**Hand-over after the visit to the brigade repair workshop**

They want a six-wheeled, battery-driven, radio-controlled ground drone. It brings a casualty back from places where a vehicle with a crew can't go, and takes stores forward. They will build 20 a year themselves. They have saws, drills, a welding table, a lathe and a spray booth, and can buy in cut and folded sheet.

**What it must do**
- Carry 300 kg: stores, or one adult lying down, in an open tray at least 500 mm wide inside. Nobody should have to lift a casualty over anything higher than 850 mm.
- Reach 8 km/h and run two hours on level grass with full load.
- Climb a short 20 degree bank, and stand on it with the power off.
- Turn round on a track 7 m wide.
- Clear 150 mm of ground, and keep its wheels driving on rough fields.

**Limits**
- 3.3 m long, 1.2 m wide and 500 kg empty, for their trailer.
- 48 V, to suit their chargers, and 4.5 kW of rated drive power.
- Rain and mud: IP44 for the electrics.

**What it must fit**
- Their stock of car wheels: 5.5J x 14, offset 35, four M12 x 1.5 bolts on a 100 mm circle, 60 mm centre bore, tractor-tread tyres 600 mm across and 178 mm wide.
- Their 868 MHz hand controllers, with the aerial at least 1.7 m above the ground.

**Safety**
- If the radio drops out, the brakes must be on within a second.
- People at either end of the tray must be able to stop it.
- A dead machine must be free to be pushed or towed.

**Money**
They have about 14,000 euros for each machine in materials and bought parts. Repairs must be possible with ordinary stock.

The designer's answer:

I size everything for 800 kg: the 500 kg limit plus the payload. On grass I take a rolling resistance of 0.08, so level running needs 800 x 9.81 x 0.08 = 628 N. A 20 degree bank adds 2,684 N of weight to 590 N of rolling, about 3.3 kN in all.

**Six driven wheels and a way to turn them**

The power limit divides well into three motors of 1.5 kW, one for each axle. Six wheel motors would need six controllers and would crowd the given car wheels. One motor would need a driveshaft down the whole machine. At 3,800 rpm a 47.7:1 reducer gives 80 rpm at the axle, or 9.0 km/h on a 300 mm tyre radius. After gear losses each axle has 165 N m rated and 435 N m at peak. Three axles pull 1,650 N steadily and 4,350 N briefly, which covers the bank while all three grip.

The first idea for steering is to drive the two sides at different speeds. With axles at 0, 1,200 and 1,870 mm, equal loads and a side grip of 0.6, turning about the middle axle takes 1.57 kN x (1.20 + 0.67 m) = 2.9 kN m. Over a track of 882 mm that is 3.3 kN forward on one side and back on the other. The motors have 2.2 kN a side at peak, so it loses. Swivelling front wheels would turn it, but at 35 degrees even a 1.2 m wide machine keeps only about 530 mm between the tyres. They also need knuckles and driven joints that this workshop would have to buy.

So I bend the machine in the middle. A short front body with one axle is joined to a long rear body with two, at a pivot 550 mm behind the front axle. At 35 degrees, taking the rear pair's centre as its turning line, the front axle's middle runs on a radius of (550 cos 35 + 985) / sin 35 = 2.5 m. The outer tyre sweeps about 3.05 m.

Springs on six wheels would cost more than a 9 km/h machine on soft tyres deserves. The joint also rolls 12 degrees each way, which lets the front axle follow the ground. The rear four wheels are rigid to each other, so one of them will sometimes hang in the air. Their differentials therefore lock by themselves, while the front one stays open for bends.

**The joint carries more than steering**

Two 30 mm pins stand 250 mm apart on one upright line, in spherical bearings. An electro-hydraulic actuator of 6 kN pushes a 180 mm lever on the yoke. At full lock its arm shrinks to 138 mm, which leaves 830 N m, or 1.5 kN sideways at the front tyres. At a grip of 0.6 that moves a 250 kg axle load. I estimate about 150 kg for the front body with its axle and wheels, but when the machine bridges a dip the front axle can carry more than 250 kg, and then it has to roll as it steers. Welded stops meet at 37 degrees, with at least 4 mm of stroke left at either end, so the piston never takes the blow.

There is no pitch axis. Over a crest the front body can hang from the roll shaft: 150 x 9.81 x 0.632 m = 930 N m. If a wheel strikes a stump, the actuator's shock valves open at 11 kN, which is 1,980 N m on the full lever. Together they make 2.19 kN m. On the 49.9 mm shaft that is 179 MPa, so it is 42CrMo4. Two bronze bushes 200 mm apart take it. The front one also carries the hanging weight, about 11.7 kN in all, or 5.9 MPa over 50 x 40 mm.

**Frames from a saw and a laser cutter**

At 20 a year no press tool or casting pattern pays. The frames are 60 x 40 x 3 mm tube in S355, mitred and welded. The worst case for the rear rails is rocking on the middle axle. Of the 650 kg on the rear body, 60 kg may lie at the tray's tail edge, 1.64 m behind that axle. With the rest spread along the hull, 391 kg overhangs by 0.51 m on average, so each rail takes 1.46 kN m. Its section modulus is about 8.7 cm³, giving 168 MPa and leaving a factor of two for bouncing. The middle saddles are welded on where that peak lies, so the fatigue life of their welds must still be worked out. Two struts of 20 x 20 x 1.5 mm tube run from the rear end tube up to the floor of the overhanging tail. With the 60 kg at its edge, each pushes with 60 x 9.81 x 0.616 / 0.3 / 2 / sin 30 = 1.2 kN, or 11 MPa. Square and rectangular tube comes in five sections only, so repairs need little stock. The skins are 2 mm mild steel, cut and folded, then welded. Both belly pans are screwed on and go up from below over the axle tubes.

The axles are built on the bench. Each tube is clamped under the rails by U-bolts, and a welded key takes the torque. The wheel bearing sits 7.5 mm from the wheel's middle plane, so weight hardly bends the half shaft, but side force does. When the machine rocks on its middle axle, half of it stands on one wheel, and 0.6 grip gives 2.35 kN x 0.3 m = 706 N m. Even if all of that reached the 31.9 mm neck it would be 222 MPa. A locked axle can also send the brake's 477 N m down one shaft, which is 125 MPa at the 26.9 mm inner neck. These shafts are 42CrMo4 too.

The tray floor is three 4 mm aluminium panels on a gasketed ledge. The battery, 51.2 V and 100 Ah, hangs low between the two rear axles. It measures 300 x 400 mm and lifts out through the middle hatch, which is 413 x 496 mm. Two tubes under it lead a blow from the ground into the rails.

**Stopping it, freeing it, wiring it**

Each motor carries a spring-applied 10 N m brake, which is 477 N m at the axle. The two locking axles alone hold 3,180 N, against 2,684 N on the bank. I don't count the front brake, because an open differential loses it when one wheel is light. One lever on the tail frees all three brakes by cable and opens the stop loop. That loop runs through two stop buttons under the tray's tail edge and one on each side of the hull near the tray's head. It cuts the drives and sets the brakes without any software, and a watchdog does the same when the control software stops feeding it, as it must when the radio is lost.

Power, signals and the front brake cable cross the joint in separate slack loops between glands. Fans blow air in at the front bulkhead and the tail, and it leaves by the axle slots.

Assembly starts with the painted weldments. The roll joint goes in first, then the two rear axles. The front tub, with its axle already fitted, is pinned on next. Electrics, rear pan, hood, front pan, deck and wheels follow. For service the hood tips forward on a damped stay after two M8 screws come out.

**Against the note**

The model that follows still lacks a drive with a higher peak. That holds up its release, and so do the fatigue life of the saddle welds, the price and the brigade's answer on crests.

- Payload, 300 kg: met on the static sums above for a load on the deck panels. All of it spread on the middle panel alone gives 0.38 x 0.0144 MPa x (413 / 4)² = 58 MPa, and 5052-H32 yields at 160 or more. The last 618 mm of the tray overhang the hull in 2 mm sheet, on the two struts. So far behind the rear axle a load takes weight off the front one, so the limit there is 60 kg, to be stencilled on the tail rim; that mark isn't in the model yet. A tall casualty's lower legs weigh about 15 kg.
- Adult lying down: met. There is 2,114 mm between the end rims, and 2,114 - 134 = 1,980 mm behind the nose's slant. In a tray that ended with 300 mm less, people over about 1.7 m would have to bend their knees.
- Tray width: met over those 1,980 mm, 556 mm between the rims. The nose slants in over its first 134 mm and is narrower there. The tail buttons hang under the floor, because inside the tray their contact blocks would leave only 452 mm.
- Lifting height: met, 741 mm over the fender rails and 700 mm at the tail.
- Length and width: met, 3,254 and 1,060 mm.
- Empty mass: estimated at 435 kg, to be weighed. With all its cables and fastenings it may come close to 500 kg, so the margin may be thin, and a stronger drive would eat into it.
- Speed: met by gearing, 9.0 km/h.
- Two hours: 628 N at 2.5 m/s is 1.6 kW, about 2 kW with losses. That uses 4 of 5.1 kWh; to be tested.
- 20 degree bank: the brakes are strong enough to hold it, 3,180 N against 2,684 N, but grip on wet grass is to be tested. Climbing is missed: the front axle goes light uphill, and the other two alone pull 2,900 N of the 3.3 kN needed. Each of the two must give 3.3 kN x 0.3 m / 2 = 495 N m at peak. The reducers' 500 N m barely covers that, and the rolling resistance is a guess, so their maker must confirm a higher peak. Motors and controllers must have one too, at the same 1.5 kW rating.
- Turning: 6.1 m by geometry. The rear tyres scrub, so it is to be tested.
- Ground clearance: met, 177 mm under the front pan's screw heads.
- Driving on rough fields: to be tested. On a sharp crest the machine rocks on its middle axle and steering goes light; that is the price of no springs and no pitch axis. Can the brigade accept that, or must the joint pitch too, at more cost?
- 48 V and 4.5 kW: met. Whether their chargers suit a 51.2 V lithium iron phosphate pack is to be tested.
- IP44: most of the electric units are rated above it. The brakes, the contactor, the precharge relay and resistor and the aerial have no IP rating yet, so their makers must confirm one. The hull drains and isn't sealed, so covered fuse holders wouldn't do, and the fuses sit in sealed boxes to IP65. To be tested as a whole, and no wading.
- Car wheels: met; the hubs carry their bolt circle and pilot.
- Radio: the receiver is on 868 MHz; pairing with their controllers is to be tested. Aerial height is met, 1,920 mm.
- Brakes within a second: to be tested.
- Stop buttons at both ends: met. Stores could cover a button on the tray floor, so the head has one on the outside of each side wall, over 120 mm behind the sweep of the front fender.
- Pushing or towing a dead machine: possible, but the effort isn't shown. A full load takes 628 N on level grass, and the drag of motors and gears turned through 47.7:1 comes on top and must be measured. The lever frees the brakes, but the actuator's holding valves keep the steering where it stopped, and a machine that dies in a bend wouldn't follow a rope. Hands don't belong in the joint, so the actuator has a bypass valve that a 6 mm key opens through a hole in the hood. The key also fits the hood's screws, and one goes with each hand controller. If the valve is left open, the control software must see from the angle sensor that the steering doesn't follow, and stop the drives; that is to be tested.
- Build with their machines, and repair from ordinary stock: met for the frames and skins. Reducers, motors and actuator are bought, and the splines on half shafts and hubs have to be cut outside, so finished spares must be kept. Boring the welded clevises and yoke is best sent out with them.
- Cost: not costed; the parts list must be priced first. Car wheels, three motors instead of six, no springs and plain tube all serve it.

design.py (build123d, millimetres) builds the pieces and their assembly, and ends with product, the parts list, where each made piece names the folder of its shop programs. Its other words: bodies: what moves as one, the first standing still; joins: how the copies of a body hold; joints: a tree, each at 0 in the pose drawn; stops: copies that meet at the end of a range; loops: pins that close a linkage; couples: gears, screws, belts and cables; rolls: how it runs on the floor; cables: drawn only; order: each copy with the way it comes from, and how far; show: about six seconds of the product at work; along: threaded on before the wire is fixed; carries: the load of its use; yearly: how many are made in a year; spec: the ratings, loads, sizes and flows of such a product; drives: what moves each axis; tools: tool points with their payload; tolerances: datums, sizes and fits that matter, by piece. Part 1 of 5:

FILE: design.py
"""Six-wheeled ground drone that carries a casualty or stores: two welded bodies, a centre joint, three driven axles.

x points to the tail from the front axle, -y is the left side, z is up.
"""

import math
from collections import namedtuple
from functools import cache

from build123d import *


# ---------------------------------------------------------------- axes
TYRE_R = 300
AXLE_Z = TYRE_R
AXLE_X = (0, 1200, 1870)
WHEEL_SPIN = (-12, 20, 40)
STEER_X = 550
STEER = 5
LOCK, LOCK_STOP = 35, 37  # the controller's limit and the welded stop
ROLL_Z, ROLL = 400, 12

# ---------------------------------------------------------------- stock
Section = namedtuple("Section", "w h wall r")
RAIL = Section(40, 60, 3, 4.5)
CROSS = Section(40, 40, 2, 3)
BUMPER = Section(20, 40, 2, 3)
TRIM = Section(20, 20, 1.5, 2)
GRAB = Section(15, 15, 1.5, 2)
SKIN, TRAY, SHELF_T, LUG, PLATE, THICK = 2, 3, 4, 6, 10, 20
BEND_R = {SKIN: 2, TRAY: 3, SHELF_T: 4, LUG: 8}
FIT_UP = 0.15  # between a frame and the skin that is welded round it
LEAD_IN = 0.5
CLEAR = {3: 3.4, 4: 4.5, 5: 5.5, 6: 6.6, 8: 9, 10: 11, 12: 13.5}
COVER_HOLE = 7.5  # for M6 screws into a weldment
RIVET_NUT_D, RIVET_NUT_SINK, RIVET_NUT_HEAD = 9, 11, 13  # M6 blind rivet nuts: hole, countersink, flat head
FOAM_T, FOAM_SQUEEZED = 3, 2  # gaskets and their hard stops
WEEP_D = 10  # drains in both pans and in the tray

# ---------------------------------------------------------------- both bodies
FRAME_HALF, FRAME_Z = 298, 386
FRAME_TOP, FRAME_UNDER = FRAME_Z + RAIL.h / 2, FRAME_Z - RAIL.h / 2
TUB_TOP, SEAM = 397, 5
BUMPER_LENGTH, STAND_OFF_Y = 1034, 120
FENDER_WIDTH = 220
GRAB_RISE, GRAB_LEAN, GRAB_LENGTH, GRAB_INSET = 45, 60, 310, 9
SILL, SILL_PITCH = (25, 180), 140  # bars that the pans' ends are screwed to
FAN, FAN_T, FAN_BORE, FAN_PITCH, FAN_TAP = 92, 25, 88, 82.5, 12

# ---------------------------------------------------------------- front body
FRONT_NOSE, FRONT_TAIL = -284, 325
FRONT_PLAN = [(FRONT_NOSE, -194), (-191, -FRAME_HALF), (255, -FRAME_HALF), (FRONT_TAIL, -200)]  # left half of the frame's outside
FRONT_BELLY = 180
FRONT_PAN_SCREWS = (-140, -60, 60, 200)
FRONT_BUMPER_X, FRONT_BUMPER_Z = -351, 350
TOW_EYE, TOW_SLOT, TOW_EYE_Z = (42, 90), (18, 58), 346
TOW_BEAM_LENGTH, STAND_OFF_PLAY = 300, 0.4
HOOD_PLAY, HOOD_LOW, HOOD_TOP, HOOD_RAIL_TOP = 2, 400, 537, 660
HINGE_X, HINGE_Z, HINGE_Y = -301, 399, 180
HINGE_D, HINGE_EYE_R, HINGE_FOOT = 8, 10, 34
FENDER_WALL_LAP = 17
HOOD_BEAM_LENGTH = 380
FRONT_FENDER_TOP, FRONT_FENDER_KNEE, FRONT_FENDER_END = 662, 245, 437
FRONT_FENDER_SLOPE, FRONT_FENDER_R = 60, 260
LIP_DEPTH, LIP_TRIM = 36, 28
FRONT_GRAB_FOOT = 29  # degrees down the fender's curve
HOOD_SCREW_X, HOOD_SCREW_Y, CATCH_W = 304, 190, 20  # beside the last posts of the hood's rails
STAY_Y, STAY_FOOT_Z, STAY_HEAD_Z, STAY_SHUT, STAY_STROKE = 130, 481, 500, 218, 160
FRONT_FAN_AT = (140, 285)

# ---------------------------------------------------------------- rear body
REAR_NOSE, REAR_TAIL, NOSE_HALF = 682, 2218, 97
REAR_PLAN = [(REAR_NOSE, -NOSE_HALF), (826, -FRAME_HALF), (REAR_TAIL, -FRAME_HALF)]
REAR_BELLY = 190
NOSE_PLATE_X, NOSE_PLATE_T = REAR_NOSE - SKIN, 12
WAIST, COAMING_TOP, RIM_TOP, RIM_STEP_X = 550, 667, 700, 1100
TAIL_END = 2836
STRUT_FOOT_Z, STRUT_HEAD_X = 400, 2520  # under the tail tray
REAR_PAN_SCREWS = (880, 1100, 1300, 1535, 1770, 1970, 2150)
CROSS_MEMBER_X = 1980
REAR_BUMPER_X, REAR_BUMPER_Z = 2260, 377
REAR_FENDER_TOP, REAR_FENDER_KNEES, REAR_FENDER_ENDS = 688, (1060, 2037), (432, 455)
REAR_FENDER_SLOPE, REAR_FENDER_R, REAR_FENDER_SEAM = 49.5, 320, 1465
FENDER_TRIM = (40, 20)  # the middle fenders' outer front corners
GUSSET, GUSSET_TIP = (200, 120), 15  # under the rear fenders
REAR_GRAB_FEET, LAST_GRAB_LEAN, GRAB_GAP = (-25, 38.5), 70, 30
DECK_FRAME_TOP, DECK_FRAME_T, DECK_LEDGE, DECK_T = 568, 4, 50, 4
DECK_JOINTS, DECK_INSET, DECK_SCREW_INSET = (1283, 1766), 22, 35
DECK_POST_X = (850, *(x + TRIM.w for x in DECK_JOINTS), 2150)
DECK_STRIP, STRIP_SCREW, DECK_SPANS = 70, 21, 3  # under a joint; its screws from the joint; spans between the screws of an edge
DECK_Z = DECK_FRAME_TOP + FOAM_SQUEEZED
DECK_BAR_Z = DECK_FRAME_TOP - DECK_FRAME_T - TRIM.h / 2
MAST_X, MAST_D, MAST_WALL, MAST_TOP, AERIAL_LENGTH = 2240, 25, 2, 1920, 120
SOCKET_D, SOCKET_LENGTH, SOCKET_DEPTH, SOCKET_SCREWS = 38, 125, 100, (45, 105)
SOCKET_BORE, SOCKET_HOLE = MAST_D + 0.5, 12
ISOLATOR_AT, ISOLATOR_D = (114, 298), 48  # along the left cheek, and height
DRAIN_AT, DRAIN_D, EARTH_AT = (42, 219), 8, (18, 219)
PANEL_THREAD, PANEL_HOLE, GLAND_HOLE = 22, 22.5, 12.5
STOP_PLATE, HEAD_STOP_AT = (50, 74, 40), (880, 530)  # width, height and depth; x and height on the side walls
STOP_GLAND_AT, AERIAL_GLAND_AT = (265, 535), (262, 467)  # in the tail wall
CHARGE_AT, TAIL_FAN_AT, TOW_LEVER_AT = (0, 522), (110, 510), (-215, 470)
TOW_SWING, TOW_PIVOT, TOW_SCREWS, TOW_SOCKETS, TOW_PITCH = 60, (-34, 30), [(0, -38), (0, 22)], (52, 14, 12), 12

# ---------------------------------------------------------------- wheels; distances run outward from the middle of the axle
HUB_FACE, RIM_OFFSET = 476, 35
BEAD_R, RIM_HALF, FLANGE_R, DISC_T = 177.8, 70, 195, 4  # 5.5J x 14 rim
BOLT_CIRCLE, PILOT_D = 100, 60  # 4 x 100 car wheel with a 60.1 centre bore
VENTS, VENT_D, VENT_AT = 12, 26, (136, 26)
LUGS, CARCASS_R = 18, 283
HUB_D, HUB_T, HUB_NOSE_D, HUB_END, HUB_CAP_D, HUB_CAP_T = 130, 14, 56, 498, 42, 16

# ---------------------------------------------------------------- axles
SHAFT_D, SHAFT_PLAY, BEARING_PRESS, SHOULDER_D, SHOULDER_W = 35, 0.02, 0.01, 42, 8
SHAFT_BODY_D, BODY_PLAY = 30, 0.1  # floats in the side gear, which takes up what welding leaves in the tube
SHAFT_START, SHAFT_TAPER, SHAFT_END = 20, 340, 496
# Splines: JIS D 2001, 30 x 28 x 1 and 35 x 33 x 1, flank fit. The hob leaves the shaft's root 0.25 under the standard's
SPLINE_MODULE, SPLINE_ANGLE, SPLINE_SHIFT, SPLINE_PLAY, SPLINE_LENGTH = 1, 20, 0.8, 0.1, 26
Teeth = namedtuple("Teeth", "count pitch tip root bore groove")  # radii
INNER_TEETH, OUTER_TEETH = (Teeth(n, *(SPLINE_MODULE * (n / 2 + k) for k in (0, 0.9, SPLINE_SHIFT - 1.25, 0, 0.98))) for n in (28, 33))
NECK_UNDER, NECK_LENGTH, NECK_R = 0.1, 12, 4  # where the hob runs out
END_TAP_DEPTH, END_DRILL_DEPTH = 22, 28
BEARING_AT, BEARING_D, BEARING_W = 425, 72, 17  # 6207
CIRCLIP_T, CIRCLIP_GROOVE_D, CIRCLIP_GROOVE_W = 2.5, 75, 2.65  # DIN 472, 72
SEAL_BORE, SEAL_W, SEAL_PRESS = 52, 8, 0.2
AXLE_TUBE_D, AXLE_TUBE_WALL, AXLE_BORE, SPIGOT_D, SPIGOT = 60, 3, 46, 53.6, 6
KEY_W, KEY_FOOT, KEY_PLAY = 36, 48, (1, 2)
CASE_FACE, CASE_PILOT_D, AXLE_FLANGE_D, AXLE_FLANGE_T, AXLE_FLANGE_CIRCLE = 85, 70, 115, 12, 95
HOUSING_D, HOUSING_TAPER, HOUSING_START, HOUSING_END = 84, 10, 400, 455
PINION_R, IDLER_R, FINAL_R, MOTOR_LIFT = 10.5, 61.5, 85.5, 50
MOTOR_FACE, MOTOR_R, MOTOR_LENGTH, MOTOR_FLANGE_T, MOTOR_CIRCLE, MOTOR_PILOT_D = 10, 68, 156, 10, 160, 80
MOTOR_SHAFT_D, MOTOR_SHAFT_FLAT, ROTOR_D = 16, 6.5, 76
BRAKE_D, BRAKE_LENGTH, BRAKE_CIRCLE = 102, 48, 90
RELEASE_ARM, RELEASE_SWING, RELEASE_T, SHEATH_STOP, SHEATH_D = 110, 18, 4, 56, 5
SADDLE_LENGTH, SADDLE_IN, SADDLE_OUT, SADDLE_LOW = 110, 166, 294, 312
U_BOLT_Y, RIB_Y, U_BOLT_D, U_BOLT_REACH = (200, 232), (184, 216, 248), 12, 78  # nuts at 40 N m
AXLE_SLOT = AXLE_TUBE_D + 4

# ---------------------------------------------------------------- centre joint
PIVOT_Z = (237, 487)
PIVOT_D, PIVOT_BEARING_D, PIVOT_INNER_W, PIVOT_OUTER_W, PIVOT_BALL_D = 30, 47, 22, 18, 40.7  # GE 30 ES
PIVOT_SEAT_D = PIVOT_BEARING_D - 0.04
CLEVIS_GAP, CLEVIS_R, CLEVIS_HALF, WEB_LENGTH = 30, 36, 80, 135
CLEVIS_HOLE_D, CLEVIS_HOLE_AT = 40, (-170, 34)
BLOCK_AT, BLOCK_W, PIVOT_END_PLAY = 64, 50, 0.4
PIN_HEAD_D, PIN_HEAD_T, PIN_CIRCLE, PIN_PLAY = 60, 6, 46, 0.02
BULKHEAD_HALF, ACTUATOR_NOTCH = 200, (88, 180, 456)
YOKE_EYE_R, EAR_R, EAR_ANGLE, EAR_W = 42, 100, 62, 34
POST_X, POST = 592, (40, 80)
LEVER, LEVER_ANGLE, EYE_R, EYE_D = 180, 98, 21, 16
ANCHOR = (45, 110)
FORK_D, FORK_GAP, STROKE, SHUT_LENGTH = 44, 21, 225, 374  # the welded stops meet before the stroke ends
BYPASS_AT, BYPASS_KEY_AT, BYPASS_KEY_HOLE = (83, 38), (124, 156), 20  # on the actuator's block, and in the hood top above it
ROLL_D, ROLL_PLAY, ROLL_HEAD_D, ROLL_HEAD_T, ROLL_STUD_D, ROLL_STUD_LENGTH, END_PLAY = 50, 0.08, 60, 6, 24, 46, 0.6
POST_PRESS, POST_LEAD = 0.05, 2  # the roll shaft's seat in the post, and the taper that leads it in
BUSH_D, BUSH_LENGTH, BUSH_PRESS, BUSH_CLOSES, THRUST_T = 60, 40, 0.08, 0.05, 5  # pressing closes the bore to ROLL_D
ROLL_TUBE_D, ROLL_TUBE_BORE, ROLL_TUBE_LENGTH, ROLL_NIPPLE_AT = 76, 56, 240, 130
ROLL_FLANGE_D, ROLL_FLANGE_T, ROLL_CIRCLE = 160, 12, 124
ROLL_BULKHEAD_X, ROLL_BULKHEAD_H, ROLL_BULKHEAD_HOLE = 848, 120, 82
COLLAR, COLLAR_BORE, COLLAR_PLAY, COLLAR_SEAT, COLLAR_PITCH, COLLAR_HOLE = (140, 100), 75, 0.04, 22, (108, 48), 13
BUFFER_D, BUFFER_H, BUFFER_DROP, BUFFER_BRACKET_W, BUFFER_BRACKET_T = 40, 15, 135, 44, 12
TIE_Z, TIE_DEPTH = 274, 44
SENSOR_Z, SENSOR_PITCH, SENSOR_SHAFT_D, SENSOR_ARM, PEG_D, PEG_SLOT = 268, 38, 6, 26, 6, 4
BULKHEAD_GLANDS = [(-55, 316), (55, 316)]
NOSE_GLANDS, SENSOR_GLAND = [(-74, 322), (74, 322)], (74, 212)
RELEASE_GLAND = (-84, 348)  # in both

# ---------------------------------------------------------------- electrics
Unit = namedtuple("Unit", "length width height screws")
BATTERY, BATTERY_X, BATTERY_FLOOR, MAT_T, PAD_SQUEEZE = (300, 400, 240), 1475, 238, 3, 0.5
STRAP_W, STRAP_PITCH, STRAP_SCREW_Y, TRAY_PLAY, TRAY_LIP = 30, 150, 230, 4, 35
TRAY_WINDOW = (200, 100)
SHELF_LEG, SHELF_HALF = 26, 270
POWER_SHELF, CONVERTER_SHELF, REAR_SHELF, FRONT_SHELF = (900, 1140), (1645, 1812), (1965, 2208), (85, 318)
SHELF_WINDOWS = [(2145, -224, 50, 48), (2100, 8, 160, 90), (2100, 140, 90, 110)]  # in the rear one, for the release cables and for air
FOOT_T, PORT_Z = 3, 22
CONTROLLER = Unit(170, 110, 55, [(x, y) for x in (-60, 60) for y in (-62, 62)])
CONTACTOR = Unit(56, 56, 58, [(0, -36), (0, 36)])
FUSE = Unit(110, 36, 36, [(0, -26), (0, 26)])
DISTRIBUTOR = Unit(70, 130, 58, [(0, -73), (0, 73)])
CONVERTER = Unit(74, 60, 32, [(0, -38), (0, 38)])
BRIDGE = Unit(80, 60, 34, [(0, -38), (0, 38)])
SMALL_FUSE = Unit(56, 24, 32, [(0, -20), (0, 20)])
RESISTOR = Unit(72, 30, 32, [(0, -23), (0, 23)])
JUNCTION, SMALL_JUNCTION = Unit(76, 170, 76, [(0, -93), (0, 93)]), Unit(76, 106, 76, [(0, -61), (0, 61)])
PLUG_PITCH, PLUG_LENGTH, PLUG_D, BIG_PLUG_D = 32, 18, 16, 24
# A junction box's plugs: end, column and row
REAR_PLUGS = {"middle brake": (-1, -2, 0), "middle throttle": (-1, -1, 0), "link": (-1, 0, 0), "contactor": (-1, 1, 0),
              "sensor": (-1, 0, 1), "precharge": (-1, 1, 1), "head stop": (-1, 2, 1),
              "steering": (1, -2, 0), "12 V": (1, -1, 0), "24 V": (1, 0, 0), "rear brake": (1, 1, 0), "rear throttle": (1, 2, 0),
              "left stop": (1, -2, 1), "tow lever": (1, -1, 1), "harness": (1, 0, 1), "fan": (1, 1, 1), "right stop": (1, 2, 1)}
FRONT_PLUGS = {"brake": (-1, -1, 0), "link": (-1, 0, 0), "actuator": (-1, 1, 0), "throttle": (-1, 0, 1), "fan": (-1, 1, 1)}
BOX, BOX_WALL, BOX_CORNER, LID_T, MOUNT_H = (150, 112, 58), 3, 8, 4, 15
BOX_AT, BOX_FEET, LID_SCREWS = (2100, 140), (120, 130), (134, 96)
BOX_GLAND_Z, BOX_AERIAL_X, LID_STOP_D = 32, 40, 9
BOARD, BOARD_X, BOARD_Z, BOARD_SCREWS = (100, 80, 1.6), -6, 10, (92, 72)
HARNESS_PLUG, RECEIVER_PLUG = (-30, 0), (43, -12)


# ================================================================ layout
def heading(a, b):
    return math.degrees(math.atan2(b[1] - a[1], b[0] - a[0]))


def polar(radius, angle, about=(0, 0)):
    return about[0] + radius * math.cos(math.radians(angle)), about[1] + radius * math.sin(math.radians(angle))


def circle(diameter, count, first=0, about=(0, 0)):
    """The centres of a bolt circle."""
    return [polar(diameter / 2, first + 360 * k / count, about) for k in range(count)]


def grid(length, width):
    return [(x * length / 2, y * width / 2) for x in (-1, 1) for y in (-1, 1)]


def turn(a, b, c):
    """Degrees by which a path turns left at b."""
    return (heading(b, c) - heading(a, b) + 180) % 360 - 180


def shifted(path, gap):
    """The path moved to its left by gap."""
    corners = [polar(gap / math.cos(math.radians(turn(a, b, c) / 2)), heading(a, b) + turn(a, b, c) / 2 + 90, b)
               for a, b, c in zip(path, path[1:], path[2:])]
    return [polar(gap, heading(*path[:2]) + 90, path[0]), *corners, polar(gap, heading(*path[-2:]) + 90, path[-1])]


def other_side(half):
    return [(x, -y) for x, y in reversed(half)]


def inset(plan, gap):
    """The left half of a body's plan, moved inward all round."""
    return shifted([other_side(plan)[-1], *plan, other_side(plan)[0]], gap)[1:-1]


def all_round(plan):
    return plan + other_side(plan)


Run = namedtuple("Run", "a b start end")  # a tube's centre line and its two mitres


def runs(path, first=None, last=None):
    """Mitred tubes along a path. first, last: the way that the end faces look, if they aren't square."""
    ways = [heading(a, b) for a, b in zip(path, path[1:])]
    halves = [turn(*corner) / 2 for corner in zip(path, path[1:], path[2:])]
    starts = [0 if first is None else ways[0] - first, *halves]
    ends = [*(-half for half in halves), 0 if last is None else ways[-1] - last]
    return [Run(*run) for run in zip(path, path[1:], starts, ends)]


def along(run, z=0):
    return Pos(*run.a, z) * Rot(0, 0, heading(run.a, run.b))


def pair(run, z):
    """A tube on the left side, and the same tube turned over on the right."""
    return [Pos(0, 0, z) * Rot(flip, 0, 0) * along(run) for flip in (0, 180)]


def across(x, z, length):
    return Pos(x, -length / 2, z) * Rot(0, 0, 90)


def wall(a, b):
    """The plane of an upright wall from a to b: x along it, y up from the ground, z to its right."""
    return Pos(*a) * Rot(0, 0, heading(a, b)) * Rot(90, 0, 0)


def side_view(y):
    """x to the tail, y up, z to the left."""
    return Pos(0, y, 0) * Rot(90, 0, 0)


def end_view(x):
    """x to the right side, y up, z to the tail."""
    return wall((x, 0), (x, 1))


def on_curve(knee, slope, radius, angle):
    """A point on a fender's curve, angle degrees down from its flat top; negative angles lie at the front."""
    centre = knee[0] - math.copysign(radius * math.tan(math.radians(slope / 2)), angle), knee[1] - radius
    return polar(radius, 90 - angle, centre)


def sloping(point, z, angle):
    """Where a line through the point, at that angle, reaches the height z."""
    return point[0] + (z - point[1]) / math.tan(math.radians(angle)), z


SIDES = (-1, 1)
FLIP = Rot(180, 0, 0)
FRONT = Pos(STEER_X, 0, 0) * Rot(0, 0, STEER) * Pos(-STEER_X, 0, 0)

FRONT_SKIN = inset(FRONT_PLAN, -FIT_UP)
FRONT_MID = inset(FRONT_PLAN, RAIL.w / 2)
FRONT_RUNS = runs([*other_side(FRONT_MID)[-2:], *FRONT_MID, *other_side(FRONT_MID)[:2]])[1:-1]
HOOD_IN, HOOD_OUT = inset(FRONT_PLAN, -HOOD_PLAY), inset(FRONT_PLAN, -HOOD_PLAY - SKIN)
BULKHEAD_BACK = FRONT_TAIL + PLATE
HOOD_ROOF = [*HOOD_OUT[:3], (BULKHEAD_BACK, -BULKHEAD_HALF)]
HOOD_RUNS = runs(shifted(HOOD_ROOF, TRIM.w / 2))
HOOD_POSTS = [along(run) * Pos(x, 0, 0) for run, x in (
    (HOOD_RUNS[0], TRIM.w * 0.6), (HOOD_RUNS[1], TRIM.w * 0.6), (HOOD_RUNS[1], math.dist(*HOOD_RUNS[1][:2]) - TRIM.w * 0.6),
    (HOOD_RUNS[2], math.dist(*HOOD_RUNS[2][:2]) - TRIM.w * 0.6))]
TUB_LUG_REACH, HOOD_LUG_REACH = FRONT_SKIN[0][0] - SKIN - HINGE_X, HOOD_OUT[0][0] - HINGE_X
STAY_FOOT, STAY_HEAD = (-RAIL.w / 2 - TUB_LUG_REACH, STAY_FOOT_Z), (HOOD_IN[0][0] + TRIM.w + HOOD_LUG_REACH, STAY_HEAD_Z)
HOOD_SCREWS = [(HOOD_SCREW_X, side * HOOD_SCREW_Y) for side in SIDES]
FRONT_SILLS = [FRONT_SKIN[0][0] + SILL[0] / 2, FRONT_TAIL - SILL[0] / 2]
FAN_SCREWS = grid(FAN_PITCH, FAN_PITCH)
FRONT_FENDER_IN = -HOOD_OUT[1][1] + SKIN
FRONT_FENDER_NOSE = HOOD_OUT[1][0]  # the lip is welded to the fender wall at the corner post, and carries the grab rail's front foot
FRONT_KNEE = (FRONT_FENDER_KNEE, FRONT_FENDER_TOP)
FRONT_FENDER = [(FRONT_FENDER_NOSE, FRONT_FENDER_TOP - LIP_DEPTH), (FRONT_FENDER_NOSE, FRONT_FENDER_TOP), FRONT_KNEE,
                sloping(FRONT_KNEE, FRONT_FENDER_END, -FRONT_FENDER_SLOPE)]

REAR_SKIN = inset(REAR_PLAN, -FIT_UP)
WALL_IN = FRAME_HALF + FIT_UP
WALL_OUT = WALL_IN + SKIN
TAIL_WALL_X = REAR_SKIN[2][0]
NOSE_BACK = NOSE_PLATE_X + NOSE_PLATE_T
REAR_SILLS = [NOSE_BACK + SILL[0] / 2]
REAR_MID = inset(REAR_PLAN, RAIL.w / 2)
REAR_RUNS = runs([sloping(REAR_MID[0][::-1], NOSE_BACK, 90 - heading(*REAR_MID[:2]))[::-1], *REAR_MID[1:], *other_side(REAR_MID)[:2]], first=0)[:-1]
RIM_MID = inset(REAR_PLAN, TRIM.w / 2)
RIM_RUNS = runs([*other_side(RIM_MID)[-2:], *RIM_MID[:2], (RIM_STEP_X, RIM_MID[1][1])])[1:]
LONG_RIM = Run((RIM_STEP_X, RIM_MID[1][1]), (TAIL_END - TRIM.w, RIM_MID[1][1]), 0, 0)
CROSS_BAR_LENGTH = 2 * (FRAME_HALF - BEND_R[SKIN])
TAIL_FLOOR = DECK_Z + DECK_T
TAIL_OPENING = RIM_TOP - TAIL_FLOOR - 2 * TRIM.h
TAIL_STOP_Y, TAIL_STOP_Z = 240, TAIL_FLOOR - SKIN - STOP_PLATE[1] / 2
TAIL_STRUT = runs([(TAIL_WALL_X + SKIN, STRUT_FOOT_Z), (STRUT_HEAD_X, TAIL_FLOOR - SKIN)], 0, 90)[0]
STOP_GLANDS = [(side * STOP_GLAND_AT[0], STOP_GLAND_AT[1]) for side in SIDES]
REAR_KNEES = [(x, REAR_FENDER_TOP) for x in REAR_FENDER_KNEES]
REAR_FENDER = [sloping(REAR_KNEES[0], REAR_FENDER_ENDS[0], REAR_FENDER_SLOPE), REAR_KNEES[0], (REAR_FENDER_SEAM, REAR_FENDER_TOP), REAR_KNEES[1],
               sloping(REAR_KNEES[1], REAR_FENDER_ENDS[1], -REAR_FENDER_SLOPE)]
CHEEK_LENGTH = math.dist(*REAR_SKIN[:2])
LEFT_CHEEK, RIGHT_CHEEK = wall(*REAR_SKIN[:2]), wall(*other_side(REAR_SKIN[:2]))
MAST_Y = WALL_OUT + SOCKET_D / 2
MAST_FOOT = RIM_TOP - SOCKET_DEPTH

DECK_PLAN = inset(REAR_PLAN, DECK_INSET)
DECK_SCREW_PLAN = inset(REAR_PLAN, DECK_SCREW_INSET)
DECK_SCREW_BAYS = list(zip((DECK_SCREW_PLAN[1][0], *(x + STRIP_SCREW for x in DECK_JOINTS)),
                           (*(x - STRIP_SCREW for x in DECK_JOINTS), REAR_TAIL - DECK_SCREW_INSET)))
DECK_SCREWS = all_round([
    DECK_SCREW_PLAN[0], polar(math.dist(*DECK_SCREW_PLAN[:2]) / 2, heading(*DECK_SCREW_PLAN[:2]), DECK_SCREW_PLAN[0]),
    *((start + (end - start) * k / DECK_SPANS, DECK_SCREW_PLAN[1][1]) for start, end in DECK_SCREW_BAYS for k in range(DECK_SPANS + 1)),
    *((x, DECK_SCREW_PLAN[1][1] / DECK_SPANS) for bay in DECK_SCREW_BAYS for x in bay if x > DECK_SCREW_PLAN[1][0])])
DECK_BAYS = list(zip((DECK_PLAN[0][0], *(x + 1 for x in DECK_JOINTS)), (*(x - 1 for x in DECK_JOINTS), REAR_TAIL)))


def grab_rail(front_foot, rear_foot, z, front_slope, rear_slope, rear_lean=GRAB_LEAN):
    """Front leg, bar and rear leg of a grab rail whose feet stand on a fender that slopes so."""
    return runs([front_foot, sloping(front_foot, z, GRAB_LEAN), sloping(rear_foot, z, -rear_lean), rear_foot], 90 + front_slope, -90 - rear_slope)


LEG_RUN = GRAB_RISE / math.tan(math.radians(GRAB_LEAN))
FRONT_GRAB_Z, REAR_GRAB_Z = FRONT_FENDER_TOP + GRAB_RISE, REAR_FENDER_TOP + GRAB_RISE
FRONT_FOOT = on_curve(FRONT_KNEE, FRONT_FENDER_SLOPE, FRONT_FENDER_R, FRONT_GRAB_FOOT)
MID_FOOT, LAST_FOOT = (on_curve(knee, REAR_FENDER_SLOPE, REAR_FENDER_R, angle) for knee, angle in zip(REAR_KNEES, REAR_GRAB_FEET))
FRONT_GRAB = grab_rail((sloping(FRONT_FOOT, FRONT_GRAB_Z, -GRAB_LEAN)[0] - GRAB_LENGTH - LEG_RUN, FRONT_FENDER_TOP), FRONT_FOOT, FRONT_GRAB_Z, 0,
                       FRONT_GRAB_FOOT)
MID_GRAB = grab_rail(MID_FOOT, (sloping(MID_FOOT, REAR_GRAB_Z, GRAB_LEAN)[0] + GRAB_LENGTH + LEG_RUN, REAR_FENDER_TOP), REAR_GRAB_Z,
                     -REAR_GRAB_FEET[0], 0)
LAST_GRAB = grab_rail((MID_GRAB[2].b[0] + GRAB_GAP, REAR_FENDER_TOP), LAST_FOOT, REAR_GRAB_Z, 0, REAR_GRAB_FEET[1], LAST_GRAB_LEAN)

IDLER_AT = (-FINAL_R - PINION_R, 0)
MOTOR_AT = polar(IDLER_R + PINION_R, 180 - MOTOR_LIFT, IDLER_AT)
RATIO = FINAL_R / PINION_R * IDLER_R / PINION_R
MOTOR_SCREWS, BRAKE_SCREWS, FLANGE_SCREWS = circle(MOTOR_CIRCLE, 4, 45), circle(BRAKE_CIRCLE, 3, 90), circle(AXLE_FLANGE_CIRCLE, 4, 45)
WHEEL_BOLTS = circle(BOLT_CIRCLE, 4)
U_BOLT_X = (AXLE_TUBE_D + U_BOLT_D) / 2

CLEVIS_Z = [z + dz for z in PIVOT_Z for dz in (-CLEVIS_GAP / 2 - PLATE, CLEVIS_GAP / 2)]
CLEVIS_LENGTH = STEER_X - BULKHEAD_BACK
PIN_SCREWS = circle(PIN_CIRCLE, 2, 90)
POST_LOW, POST_HIGH = PIVOT_Z[0] - PIVOT_OUTER_W / 2 + THICK, PIVOT_Z[1] + PIVOT_OUTER_W / 2 - THICK
POST_BACK = POST_X + POST[0]
ROLL_TUBE_X = POST_BACK + THRUST_T
ROLL_SHOULDER = ROLL_TUBE_X + ROLL_TUBE_LENGTH + THRUST_T + END_PLAY
ROLL_SCREWS, COLLAR_SCREWS = circle(ROLL_CIRCLE, 6), grid(*COLLAR_PITCH)
LEVER_EYE = polar(LEVER, LEVER_ANGLE, (STEER_X, 0))
ACTUATOR_Z = POST_HIGH + THICK / 2
BUFFER_X = POST_X + POST[0] / 2
TIE_HALF = (POST[1] / 2 + BUFFER_H + (ROLL_Z - TIE_Z - PLATE) * math.sin(math.radians(ROLL))) / math.cos(math.radians(ROLL))


def anchor_at(steer):
    """Where the actuator's front pin stands at that steering angle."""
    return polar(math.dist(ANCHOR, (STEER_X, 0)), heading((STEER_X, 0), ANCHOR) + steer, (STEER_X, 0))


def actuator_length(steer):
    return math.dist(anchor_at(steer), LEVER_EYE)


SHELF_TOP, FLAT_SHELF_TOP, TRAY_TOP = FRAME_TOP + SHELF_LEG, FRAME_TOP + SHELF_T, FRAME_TOP + TRAY
BATTERY_Z = BATTERY_FLOOR + TRAY + MAT_T
BATTERY_TOP = BATTERY_Z + BATTERY[2]
TRAY_HALF = BATTERY[1] / 2 + TRAY_PLAY
TRAY_DEPTH, STRAP_RISE = TRAY_TOP - BATTERY_FLOOR - TRAY, BATTERY_TOP + MAT_T - PAD_SQUEEZE - TRAY_TOP
STRAP_SCREWS = grid(STRAP_PITCH, 2 * STRAP_SCREW_Y)
GUARD_TOP = REAR_BELLY + SKIN + CROSS.h
BOX_MOUNTS = [(BOX_AT[0] + x, BOX_AT[1] + y) for x, y in grid(*BOX_FEET)]

# What each shelf carries: the unit, and where it stands on the shelf. A controller's motor end looks to -x.
FRONT_CONTROLLER, FRONT_JUNCTION = Pos(218, -70) * Rot(0, 0, 90), Pos(124, -53)
MID_CONTROLLER, CONTACTOR_AT, FUSE_AT, DISTRIBUTOR_AT = Pos(1045, -105) * Rot(0, 0, 180), Pos(945, 30), Pos(1075, -210), Pos(1075, 150)
BIG_CONVERTER_AT, SMALL_CONVERTER_AT, BRIDGE_AT, REAR_JUNCTION = (Pos(1725, y) for y in (-200, -105, -10, 150))
REAR_CONTROLLER, SMALL_FUSE_AT, RESISTOR_AT, RELAY_AT = Pos(2066, -120), Pos(1055, -17), Pos(1055, 50), Pos(960, 215)
SHELVES = {
    "Front shelf": [(CONTROLLER, FRONT_CONTROLLER), (SMALL_JUNCTION, FRONT_JUNCTION)],
    "Power shelf": [(CONTROLLER, MID_CONTROLLER), (CONTACTOR, CONTACTOR_AT), (FUSE, FUSE_AT), (DISTRIBUTOR, DISTRIBUTOR_AT),
                    (SMALL_FUSE, SMALL_FUSE_AT), (RESISTOR, RESISTOR_AT), (SMALL_FUSE, RELAY_AT)],
    "Converter shelf": [(CONVERTER, BIG_CONVERTER_AT), (CONVERTER, SMALL_CONVERTER_AT), (BRIDGE, BRIDGE_AT), (JUNCTION, REAR_JUNCTION)],
    "Rear shelf": [(CONTROLLER, REAR_CONTROLLER)],
}


def shelf_holes(shelf):
    return [tuple((place * Pos(*screw)).position)[:2] for unit, place in SHELVES[shelf] for screw in unit.screws]


# ================================================================ features that many pieces share
BASE = (Align.CENTER, Align.CENTER, Align.MIN)
HANGING = (Align.CENTER, Align.CENTER, Align.MAX)
CORNER = (Align.MIN, Align.MIN)


def strip(path, t, plane=Plane.XY, radii=None):
    """The section of a folded sheet whose metal lies to the right of the path. radii: inside each bend."""
    back = shifted(path, -t)
    with BuildSketch(plane) as section:
        Polygon(*back, *reversed(path))
        for k, radius in enumerate(radii or [BEND_R[t]] * (len(path) - 2), 1):
            left = turn(*path[k - 1:k + 2]) > 0
            for corner, r in ((path[k], radius + t * (not left)), (back[k], radius + t * left)):
                fillet(section.vertices().sort_by_distance((*corner, 0))[0], r)
    return section.sketch


def tube(section, run):
    """A length of hollow section along x, mitred as its run says."""
    length = math.dist(run.a, run.b)
    with BuildPart() as piece:
        with BuildSketch(Plane.YZ.offset(-section.w)):
            RectangleRounded(section.w, section.h, section.r)
            RectangleRounded(section.w - 2 * section.wall, section.h - 2 * section.wall, section.r - section.wall, mode=Mode.SUBTRACT)
        extrude(amount=length + 2 * section.w)
        split(bisect_by=Plane((0, 0, 0), z_dir=(*polar(1, -run.start), 0)), keep=Keep.TOP)
        split(bisect_by=Plane((length, 0, 0), z_dir=(*polar(1, -run.end), 0)), keep=Keep.BOTTOM)
    return piece.part


def square_cut(section, length):
    return tube(section, Run((0, 0), (length, 0), 0, 0))


def chamfered(section):
    """The corners of a turned section: (r, z), or (r, z, chamfer)."""
    corners = []
    for before, here, after in zip(section[-1:] + section, section, section[1:] + section[:1]):
        corners += [polar(here[2], heading(here, to), here) for to in (before, after)] if len(here) > 2 else [here]
    return corners


def half_section(section):
    """A sketch to revolve about z."""
    with BuildSketch(Plane.XZ) as sketch:
        Polygon(*chamfered(section))
    return sketch.sketch


def ring_section(bore, outside, length, z=0, edge=0):
    corners = [(bore / 2, z), (outside / 2, z), (outside / 2, z + length), (bore / 2, z + length)]
    return [(*corner, edge) if edge and corner[0] else corner for corner in corners]


def blind_section(d, depth, z=0):
    """A drilled hole that runs down from z and ends in the drill's point."""
    return [(0, z), (0, z - depth - 0.3 * d), (d / 2, z - depth), (d / 2, z)]


def spline(teeth, root, tip, thinner=0):
    """The outline of a half shaft's teeth between two radii."""
    pitch, pressure = teeth.pitch, math.radians(SPLINE_ANGLE)
    thickness = SPLINE_MODULE * (math.pi / 2 + 2 * SPLINE_SHIFT * math.tan(pressure)) - thinner

    def half_tooth(r):
        rolled = math.acos(pitch * math.cos(pressure) / r)
        return math.degrees(thickness / (2 * pitch) + math.tan(pressure) - pressure - math.tan(rolled) + rolled)

    flanks = [(r, side * half_tooth(r)) for side in SIDES for r in (root, (root + tip) / 2, tip)[::-side]]
    return [polar(r, angle + 360 * k / teeth.count) for k in range(teeth.count) for r, angle in flanks]


def splined_bore(teeth):
    return spline(teeth, teeth.bore - 0.1, teeth.groove)


def fan_holes(at):
    """The opening for a fan, and the holes for its screws: (x, y, diameter)."""
    return [(*at, FAN_BORE), *((at[0] + x, at[1] + y, CLEAR[4]) for x, y in FAN_SCREWS)]


def turned(section):
    with BuildPart() as piece:
        revolve(half_section(section), Axis.Z)
    return piece.part


def flat(length, width, t, holes=()):
    """A rectangular blank with its corner at the origin. holes: (x, y, diameter)."""
    with BuildPart() as piece:
        with BuildSketch():
            Rectangle(length, width, align=CORNER)
            for x, y, d in holes:
                with Locations((x, y)):
                    Circle(d / 2, mode=Mode.SUBTRACT)
        extrude(amount=t)
    return piece.part


# ================================================================ frames and tubs
def side_rail(run, screws):
    """A frame rail, with holes in its outer wall for the belly pan's rivet nuts."""
    with BuildPart() as piece:
        add(tube(RAIL, run))
        with Locations(Plane.XZ.offset(RAIL.w / 2)), Locations(*[(x - run.a[0], 0) for x in screws]):
            CounterSinkHole(RIVET_NUT_D / 2, RIVET_NUT_SINK / 2, depth=RAIL.wall + 1, counter_sink_angle=90)
    return piece.part


def belly_pan(plan, belly, axles, screws, sills):
    """Floor and sides in one fold; it goes up from below, over the axle tubes."""
    top = TUB_TOP - belly
    start, end = plan[1][0] + 1, plan[2][0] - 1
    edge = FRAME_HALF - 2 * SKIN
    ends = inset(plan, -SKIN)
    with BuildPart() as piece:
        fold = [(-FRAME_HALF, top), (-FRAME_HALF, SKIN), (FRAME_HALF, SKIN), (FRAME_HALF, top)]
        extrude(strip(fold, SKIN, Plane.YZ.offset(start)), amount=end - start, dir=(1, 0, 0))
        with BuildSketch():
            Polygon(*all_round([ends[0], (start - 2 * SKIN, -edge), (start, -edge)]))
            if len(plan) > 3:
                Polygon(*all_round([(end, -edge), (end + 2 * SKIN, -edge), (BULKHEAD_BACK, -BULKHEAD_HALF)]))
        extrude(amount=SKIN)
        with BuildSketch(Plane.XZ):
            with Locations(*[(x, top) for x in axles]):
                SlotCenterToCenter(2 * (TUB_TOP - AXLE_Z), AXLE_SLOT, rotation=90)
            with Locations(*[(x, FRAME_Z - belly) for x in screws]):
                Circle(COVER_HOLE / 2)
        extrude(amount=FRAME_HALF + 2 * SKIN, both=True, mode=Mode.SUBTRACT)
        with Locations((start + 2 * WEEP_D, 0), (end - 2 * WEEP_D, 0)):
            Hole(WEEP_D / 2)
        with Locations(*[(x, side * SILL_PITCH / 2) for x in sills for side in SIDES]):
            Hole(COVER_HOLE / 2)
    return piece.part


def make_pan_sill():
    """Welded inside an end wall; the pan's tongue is screwed up to it."""
    with BuildPart() as piece:
        with BuildSketch():
            Rectangle(*SILL)
            with GridLocations(0, SILL_PITCH, 1, 2):
                Circle(3, mode=Mode.SUBTRACT)
        extrude(amount=LUG)
    return piece.part


def make_front_nose_tube():
    return tube(RAIL, FRONT_RUNS[0])


def make_front_corner_tube():
    return tube(RAIL, FRONT_RUNS[1])


def make_front_rail():
    return side_rail(FRONT_RUNS[2], FRONT_PAN_SCREWS)


def make_front_brace():
    return tube(RAIL, FRONT_RUNS[3])


def make_front_end_tube():
    return tube(RAIL, FRONT_RUNS[4])


def make_rear_corner_tube():
    return tube(RAIL, REAR_RUNS[0])


def make_rear_rail():
    return side_rail(REAR_RUNS[1], REAR_PAN_SCREWS)


def make_rear_end_tube():
    return tube(RAIL, REAR_RUNS[2])


def make_cross_member():
    return square_cut(CROSS, 2 * (FRAME_HALF - RAIL.w))


def make_guard_bar():
    """Two lie on the pan under the battery, and lead a blow from the ground into the rails."""
    return square_cut(CROSS, CROSS_BAR_LENGTH)


def make_guard_post():
    return square_cut(CROSS, FRAME_UNDER - GUARD_TOP)


def make_saddle():
    """A channel under the frame rail whose two legs sit on the axle tube. The origin is on the axle."""
    web, low = FRAME_UNDER - AXLE_Z - LUG, SADDLE_LOW - AXLE_Z
    with BuildPart() as piece:
        fold = [(SADDLE_OUT - LUG, low), (SADDLE_OUT - LUG, web), (SADDLE_IN + LUG, web), (SADDLE_IN + LUG, low)]
        extrude(strip(fold, LUG, Plane.YZ), amount=SADDLE_LENGTH / 2, both=True)
        Cylinder(AXLE_TUBE_D / 2, 2 * FRAME_HALF, rotation=(90, 0, 0), mode=Mode.SUBTRACT)
        with Locations(*[(side * U_BOLT_X, y, web + LUG) for side in SIDES for y in U_BOLT_Y]):
            Hole(CLEAR[U_BOLT_D] / 2, depth=LUG)
        with Locations((0, U_BOLT_Y[1], web)):
            Box(KEY_W + KEY_PLAY[0], PLATE + KEY_PLAY[1], LUG, align=BASE, mode=Mode.SUBTRACT)
    return piece.part


def make_saddle_rib():
    """Stands on the axle tube beside a U-bolt, so that the nuts clamp through steel. The origin is on the axle."""
    with BuildPart() as piece:
        with BuildSketch():
            with Locations((0, SADDLE_LOW - AXLE_Z)):
                Rectangle(SADDLE_LENGTH, FRAME_UNDER - LUG - SADDLE_LOW, align=(Align.CENTER, Align.MIN))
            Circle(AXLE_TUBE_D / 2, mode=Mode.SUBTRACT)
        extrude(amount=LUG)
    return piece.part


def make_front_pan():
    return belly_pan(FRONT_PLAN, FRONT_BELLY, AXLE_X[:1], FRONT_PAN_SCREWS, FRONT_SILLS)


def make_rear_pan():
    return belly_pan(REAR_PLAN, REAR_BELLY, AXLE_X[1:], REAR_PAN_SCREWS, REAR_SILLS)


def make_nose_skin():
    with BuildPart() as piece:
        extrude(strip([*other_side(FRONT_SKIN[:2]), *FRONT_SKIN[:2]], SKIN), amount=TUB_TOP - FRONT_BELLY - SKIN, dir=(0, 0, 1))
        with BuildSketch(Plane.YZ.offset(FRONT_NOSE)):
            with Locations(*[(side * STAND_OFF_Y, FRONT_BUMPER_Z - FRONT_BELLY - SKIN) for side in SIDES]):
                RectangleRounded(CROSS.w + STAND_OFF_PLAY, CROSS.h + STAND_OFF_PLAY, CROSS.r)
        extrude(amount=-2 * SKIN, mode=Mode.SUBTRACT)
    return piece.part


def make_front_cheek():
    return flat(math.dist(*FRONT_SKIN[2:]), TUB_TOP - FRONT_BELLY - SKIN, SKIN)


def make_bumper():
    return square_cut(BUMPER, BUMPER_LENGTH)


def make_front_stand_off():
    """Passes through the skin to the nose tube and the tow beam."""
    return square_cut(CROSS, FRONT_NOSE - FRONT_BUMPER_X - BUMPER.w / 2)


def make_tow_beam():
    """Under the nose tube, in the line of a tow rope's pull."""
    return square_cut(CROSS, TOW_BEAM_LENGTH)


def make_rear_stand_off():
    return square_cut(CROSS, REAR_BUMPER_X - BUMPER.w / 2 - TAIL_WALL_X - SKIN)


def make_tow_eye():
    with BuildPart() as piece:
        with BuildSketch() as outline:
            Rectangle(*TOW_EYE, align=(Align.MAX, Align.CENTER))
            fillet(outline.vertices().group_by(Axis.X)[0], TOW_EYE[0] / 2)
            with Locations((-TOW_EYE[0] / 2, 0)):
                SlotOverall(TOW_SLOT[1], TOW_SLOT[0], rotation=90, mode=Mode.SUBTRACT)
        extrude(amount=PLATE)
    return piece.part


# ================================================================ hood
def hinge_lug(face):
    """An eye whose foot is welded to a wall that lies so far behind the pin."""
    with BuildPart() as piece:
        with BuildSketch():
            Circle(HINGE_EYE_R)
            Polygon((-HINGE_EYE_R, 0), (face - 4, -HINGE_FOOT), (face, -HINGE_FOOT), (face, -HINGE_EYE_R), (HINGE_EYE_R, 0))
            Circle(HINGE_D / 2, mode=Mode.SUBTRACT)
        extrude(amount=LUG)
    return piece.part


def make_tub_lug():
    return hinge_lug(TUB_LUG_REACH)


def make_hood_lug():
    return hinge_lug(HOOD_LUG_REACH)


def clevis_pin_section(d, grip, head_d, head_t, tail):
    return [(0, -grip - tail), (d / 2, -grip - tail, 1), (d / 2, 0), (head_d / 2, 0), (head_d / 2, head_t, LEAD_IN), (0, head_t)]


HINGE_GRIP, ACTUATOR_GRIP = 2 * LUG + 1, FORK_D + 0.5
HINGE_PIN = clevis_pin_section(HINGE_D - 0.2, HINGE_GRIP, 14, 4, 4)
HINGE_GROOVE = ring_section(6, HINGE_D, 0.8, -HINGE_GRIP - 0.8)  # for a DIN 6799 clip, size 6


def make_hinge_pin():
    with BuildPart() as piece:
        revolve(half_section(HINGE_PIN), Axis.Z)
        revolve(half_section(HINGE_GROOVE), Axis.Z, mode=Mode.SUBTRACT)
    return piece.part


HOOD_HEIGHT = HOOD_TOP - SKIN - HOOD_LOW


def make_hood_nose():
    return flat(-2 * HOOD_IN[0][1], HOOD_HEIGHT, SKIN)


def make_hood_side():
    with BuildPart() as piece:
        extrude(strip(HOOD_IN, SKIN), amount=HOOD_HEIGHT / 2, both=True)
    return piece.part


def make_hood_top():
    with BuildPart() as piece:
        with BuildSketch():
            Polygon(*all_round(HOOD_ROOF))
            with Locations(BYPASS_KEY_AT):
                Circle(BYPASS_KEY_HOLE / 2, mode=Mode.SUBTRACT)
            with Locations(*HOOD_SCREWS):
                Circle(CLEAR[8] / 2, mode=Mode.SUBTRACT)
        extrude(amount=SKIN)
    return piece.part


def make_hood_beam():
    """Backs the nose, and takes the stay's pull."""
    return square_cut(TRIM, HOOD_BEAM_LENGTH)


def make_hood_catch():
    """On the bulkhead; the hood is screwed down onto it, so that its grab rails can lift the body."""
    with BuildPart() as piece:
        with BuildSketch():
            Circle(CATCH_W / 2)
            Rectangle(FRONT_TAIL - HOOD_SCREW_X, CATCH_W, align=(Align.MIN, Align.CENTER))
            Circle(4, mode=Mode.SUBTRACT)
        extrude(amount=PLATE)
    return piece.part


STAY_NECK, STAY_D, STAY_CAP, STAY_PISTON, STAY_ROD_D = 14, 18, 5, 10, 8


def stay_eye():
    """An end of the stay round the pin at the origin; its root lies toward +x."""
    with BuildPart() as piece:
        with BuildSketch():
            Circle(HINGE_D)
            Rectangle(STAY_NECK, STAY_ROD_D / 2, align=(Align.MIN, Align.CENTER))
            Circle(HINGE_D / 2, mode=Mode.SUBTRACT)
        extrude(amount=LUG / 2, both=True)
    return piece.part

def make_stay_body():
    bore = STAY_STROKE + STAY_PISTON
    with BuildPart() as piece:
        add(stay_eye())
        with Locations(Rot(0, 90, 0) * Pos(0, 0, STAY_NECK)):
            Cylinder(STAY_D / 2, bore + 2 * STAY_CAP, align=BASE)
        with Locations(Rot(0, 90, 0) * Pos(0, 0, STAY_NECK + STAY_CAP)):
            Cylinder(STAY_D / 2 - 1, bore, align=BASE, mode=Mode.SUBTRACT)
            Cylinder(STAY_ROD_D / 2 + 0.05, bore + STAY_CAP, align=BASE, mode=Mode.SUBTRACT)
    return piece.part


def make_stay_rod():
    length = STAY_SHUT - STAY_NECK - STAY_CAP
    with BuildPart() as piece:
        add(stay_eye())
        with Locations(Rot(0, 90, 0) * Pos(0, 0, length)):
            Cylinder(STAY_ROD_D / 2, length - STAY_NECK, align=HANGING)
            Cylinder(STAY_D / 2 - 1.05, STAY_PISTON, align=HANGING)
    return piece.part


def make_hood_post():
    return square_cut(TRIM, HOOD_RAIL_TOP - TRIM.h - HOOD_TOP)


def make_hood_front_rail():
    return tube(TRIM, HOOD_RUNS[0])


def make_hood_side_rail():
    return tube(TRIM, HOOD_RUNS[1])


def make_hood_rear_rail():
    return tube(TRIM, HOOD_RUNS[2])


def make_fender_wall():
    return flat(HOOD_OUT[2][0] - HOOD_OUT[1][0], FRONT_FENDER_TOP - HOOD_TOP + FENDER_WALL_LAP, SKIN)


# ================================================================ fenders and grab rails
def make_left_fender():
    """Flat top, rolled tail and a folded front lip whose outer corner is trimmed; its inner edge lies on y = 0."""
    low = FRONT_FENDER[0][1]
    with BuildPart() as piece:
        extrude(strip(FRONT_FENDER, SKIN, Plane.XZ, [BEND_R[SKIN], FRONT_FENDER_R - SKIN]), amount=FENDER_WIDTH, dir=(0, -1, 0))
        with BuildSketch(Plane.YZ.offset(FRONT_FENDER_NOSE)):
            Polygon((-FENDER_WIDTH, low), (LIP_TRIM - FENDER_WIDTH, low), (-FENDER_WIDTH, FRONT_FENDER_TOP - 3 * SKIN))
        extrude(amount=SKIN, mode=Mode.SUBTRACT)
    return piece.part


def make_right_fender():
    with BuildPart() as piece:
        add(mirror(make_left_fender(), Plane.XZ, mode=Mode.PRIVATE))
    return piece.part


def half_fender(path):
    with BuildPart() as piece:
        extrude(strip(path, SKIN, Plane.XZ, [REAR_FENDER_R - SKIN]), amount=FENDER_WIDTH / 2, both=True)
    return piece.part


def make_middle_fender():
    """The left one; its outer front corner is trimmed."""
    (x, z), edge = REAR_FENDER[0], -FENDER_WIDTH / 2
    with BuildPart() as piece:
        add(half_fender(REAR_FENDER[:3]))
        with BuildSketch(Plane(Pos(x, 0, z) * Rot(0, -REAR_FENDER_SLOPE, 0))):
            Polygon((0, edge), (FENDER_TRIM[0], edge), (0, edge + FENDER_TRIM[1]))
        extrude(amount=2 * SKIN, both=True, mode=Mode.SUBTRACT)
    return piece.part


def make_right_middle_fender():
    with BuildPart() as piece:
        add(mirror(make_middle_fender(), Plane.XZ, mode=Mode.PRIVATE))
    return piece.part


def make_tail_fender():
    return half_fender(REAR_FENDER[2:])


def make_fender_gusset():
    """Carries the rear fender between the wheels, down to the deck frame."""
    reach, depth = GUSSET
    with BuildPart() as piece:
        with BuildSketch():
            Polygon((0, 0), (0, -depth), (GUSSET_TIP, -depth), (reach, -GUSSET_TIP), (reach, 0))
        extrude(amount=SKIN)
    return piece.part


def make_fender_edge():
    return square_cut(GRAB, FENDER_WIDTH)


def make_short_leg():
    return tube(GRAB, FRONT_GRAB[0])


def make_short_grab_bar():
    return tube(GRAB, FRONT_GRAB[1])


def make_front_leg():
    return tube(GRAB, FRONT_GRAB[2])


def make_middle_leg():
    return tube(GRAB, MID_GRAB[0])


def make_long_grab_bar():
    return tube(GRAB, LAST_GRAB[1])


def make_tail_leg():
    return tube(GRAB, LAST_GRAB[2])


# ================================================================ rear hull
LOWER_HEIGHT, UPPER_LOW = TUB_TOP - REAR_BELLY - SKIN, TUB_TOP + SEAM


def make_left_cheek():
    holes = [(ISOLATOR_AT, ISOLATOR_D + 0.5), (DRAIN_AT, DRAIN_D), (EARTH_AT, CLEAR[6])]
    return flat(CHEEK_LENGTH, LOWER_HEIGHT, SKIN, [(x, z - REAR_BELLY - SKIN, d) for (x, z), d in holes])


def make_right_cheek():
    return flat(CHEEK_LENGTH, LOWER_HEIGHT, SKIN, [(CHEEK_LENGTH - DRAIN_AT[0], DRAIN_AT[1] - REAR_BELLY - SKIN, DRAIN_D)])


def make_tail_skin():
    return flat(2 * WALL_OUT, TUB_TOP - REAR_BELLY, SKIN)


def make_tail_wall():
    holes = [(*CHARGE_AT, PANEL_HOLE), *((*at, GLAND_HOLE) for at in (AERIAL_GLAND_AT, *STOP_GLANDS)), *fan_holes(TAIL_FAN_AT),
             *((TOW_LEVER_AT[0] + y, TOW_LEVER_AT[1] + z, CLEAR[6]) for y, z in TOW_SCREWS)]
    with BuildPart() as piece:
        add(flat(2 * WALL_OUT, TAIL_FLOOR - SKIN - UPPER_LOW, SKIN, [(WALL_OUT + y, z - UPPER_LOW, d) for y, z, d in holes]))
        with BuildSketch():
            with Locations((WALL_OUT + TOW_LEVER_AT[0], TOW_LEVER_AT[1] - UPPER_LOW)):
                SlotOverall(TOW_SOCKETS[0] + 1, TOW_SOCKETS[1] + 1)
        extrude(amount=SKIN, mode=Mode.SUBTRACT)
    return piece.part


def make_left_wall():
    """Cheek and side of the upper hull; the coaming stands on its low front part."""
    with BuildPart() as piece:
        extrude(strip(REAR_SKIN, SKIN, Plane.XY.offset(UPPER_LOW)), amount=RIM_TOP - UPPER_LOW, dir=(0, 0, 1))
        with Locations((RIM_STEP_X, 0, WAIST)):
            Box(RIM_STEP_X, 4 * FRAME_HALF, RIM_TOP, align=(Align.MAX, Align.CENTER, Align.MIN), mode=Mode.SUBTRACT)
        with Locations(Pos(HEAD_STOP_AT[0], -WALL_OUT, HEAD_STOP_AT[1]) * Rot(90, 0, 0)):
            Hole(PANEL_HOLE / 2, depth=2 * SKIN)
    return piece.part


def make_right_wall():
    with BuildPart() as piece:
        add(mirror(make_left_wall(), Plane.XZ, mode=Mode.PRIVATE))
    return piece.part


def make_coaming():
    half = [*REAR_SKIN[:2], (RIM_STEP_X, -WALL_IN)]
    with BuildPart() as piece:
        extrude(strip(other_side(half) + half, SKIN), amount=COAMING_TOP - WAIST, dir=(0, 0, 1))
        with Locations(Plane.YZ.offset(REAR_NOSE)), Locations((0, DECK_FRAME_TOP + WEEP_D / 2 - WAIST)):
            Hole(WEEP_D / 2, depth=2 * SKIN)
    return piece.part


def make_nose_rim():
    return tube(TRIM, RIM_RUNS[0])


def make_corner_rim():
    return tube(TRIM, RIM_RUNS[1])


def make_short_rim():
    return tube(TRIM, RIM_RUNS[2])


def make_long_rim():
    return tube(TRIM, LONG_RIM)


def make_tail_tray():
    top = RIM_TOP - TAIL_FLOOR
    with BuildPart() as piece:
        extrude(strip([(-WALL_IN, top), (-WALL_IN, 0), (WALL_IN, 0), (WALL_IN, top)], SKIN, Plane.YZ), amount=TAIL_END - TAIL_WALL_X, dir=(1, 0, 0))
        with Locations(*[(TAIL_END - TAIL_WALL_X - TRIM.w - WEEP_D, side * (WALL_IN - 2 * WEEP_D)) for side in SIDES]):
            Hole(WEEP_D / 2)
    return piece.part


def make_tail_strut():
    """From the rear end tube up to the tail tray's floor."""
    return tube(TRIM, TAIL_STRUT)


def make_stop_plate():
    """A channel that hangs under the tail tray, round a button's contact block."""
    width, height, depth = STOP_PLATE
    fold = [(-width / 2, -depth), (-width / 2, 0), (width / 2, 0), (width / 2, -depth)]
    with BuildPart() as piece:
        extrude(strip(fold, SKIN, Plane.XZ), amount=height / 2, both=True)
        Hole(PANEL_HOLE / 2, depth=2 * SKIN)
    return piece.part


def make_cross_bar():
    return square_cut(TRIM, CROSS_BAR_LENGTH)


def make_tail_post():
    return square_cut(TRIM, TAIL_OPENING)


def deck_ring(outside, t, hole):
    """The ledge round the three hatches, with holes for the rivet nuts."""
    with BuildPart() as piece:
        with BuildSketch() as outline:
            Polygon(*all_round(outside))
            fillet(outline.vertices(), 4)
        extrude(amount=t)
        with BuildSketch() as hatches:
            Polygon(*all_round(inset(REAR_PLAN, DECK_LEDGE)))
            with Locations(*[(x, 0) for x in DECK_JOINTS]):
                Rectangle(DECK_STRIP, 2 * FRAME_HALF, mode=Mode.SUBTRACT)
            fillet(hatches.vertices(), 10)
        extrude(amount=t, mode=Mode.SUBTRACT)
        with Locations(*DECK_SCREWS):
            Hole(hole / 2)
    return piece.part


def make_deck_frame():
    return deck_ring(REAR_PLAN, DECK_FRAME_T, RIVET_NUT_D)
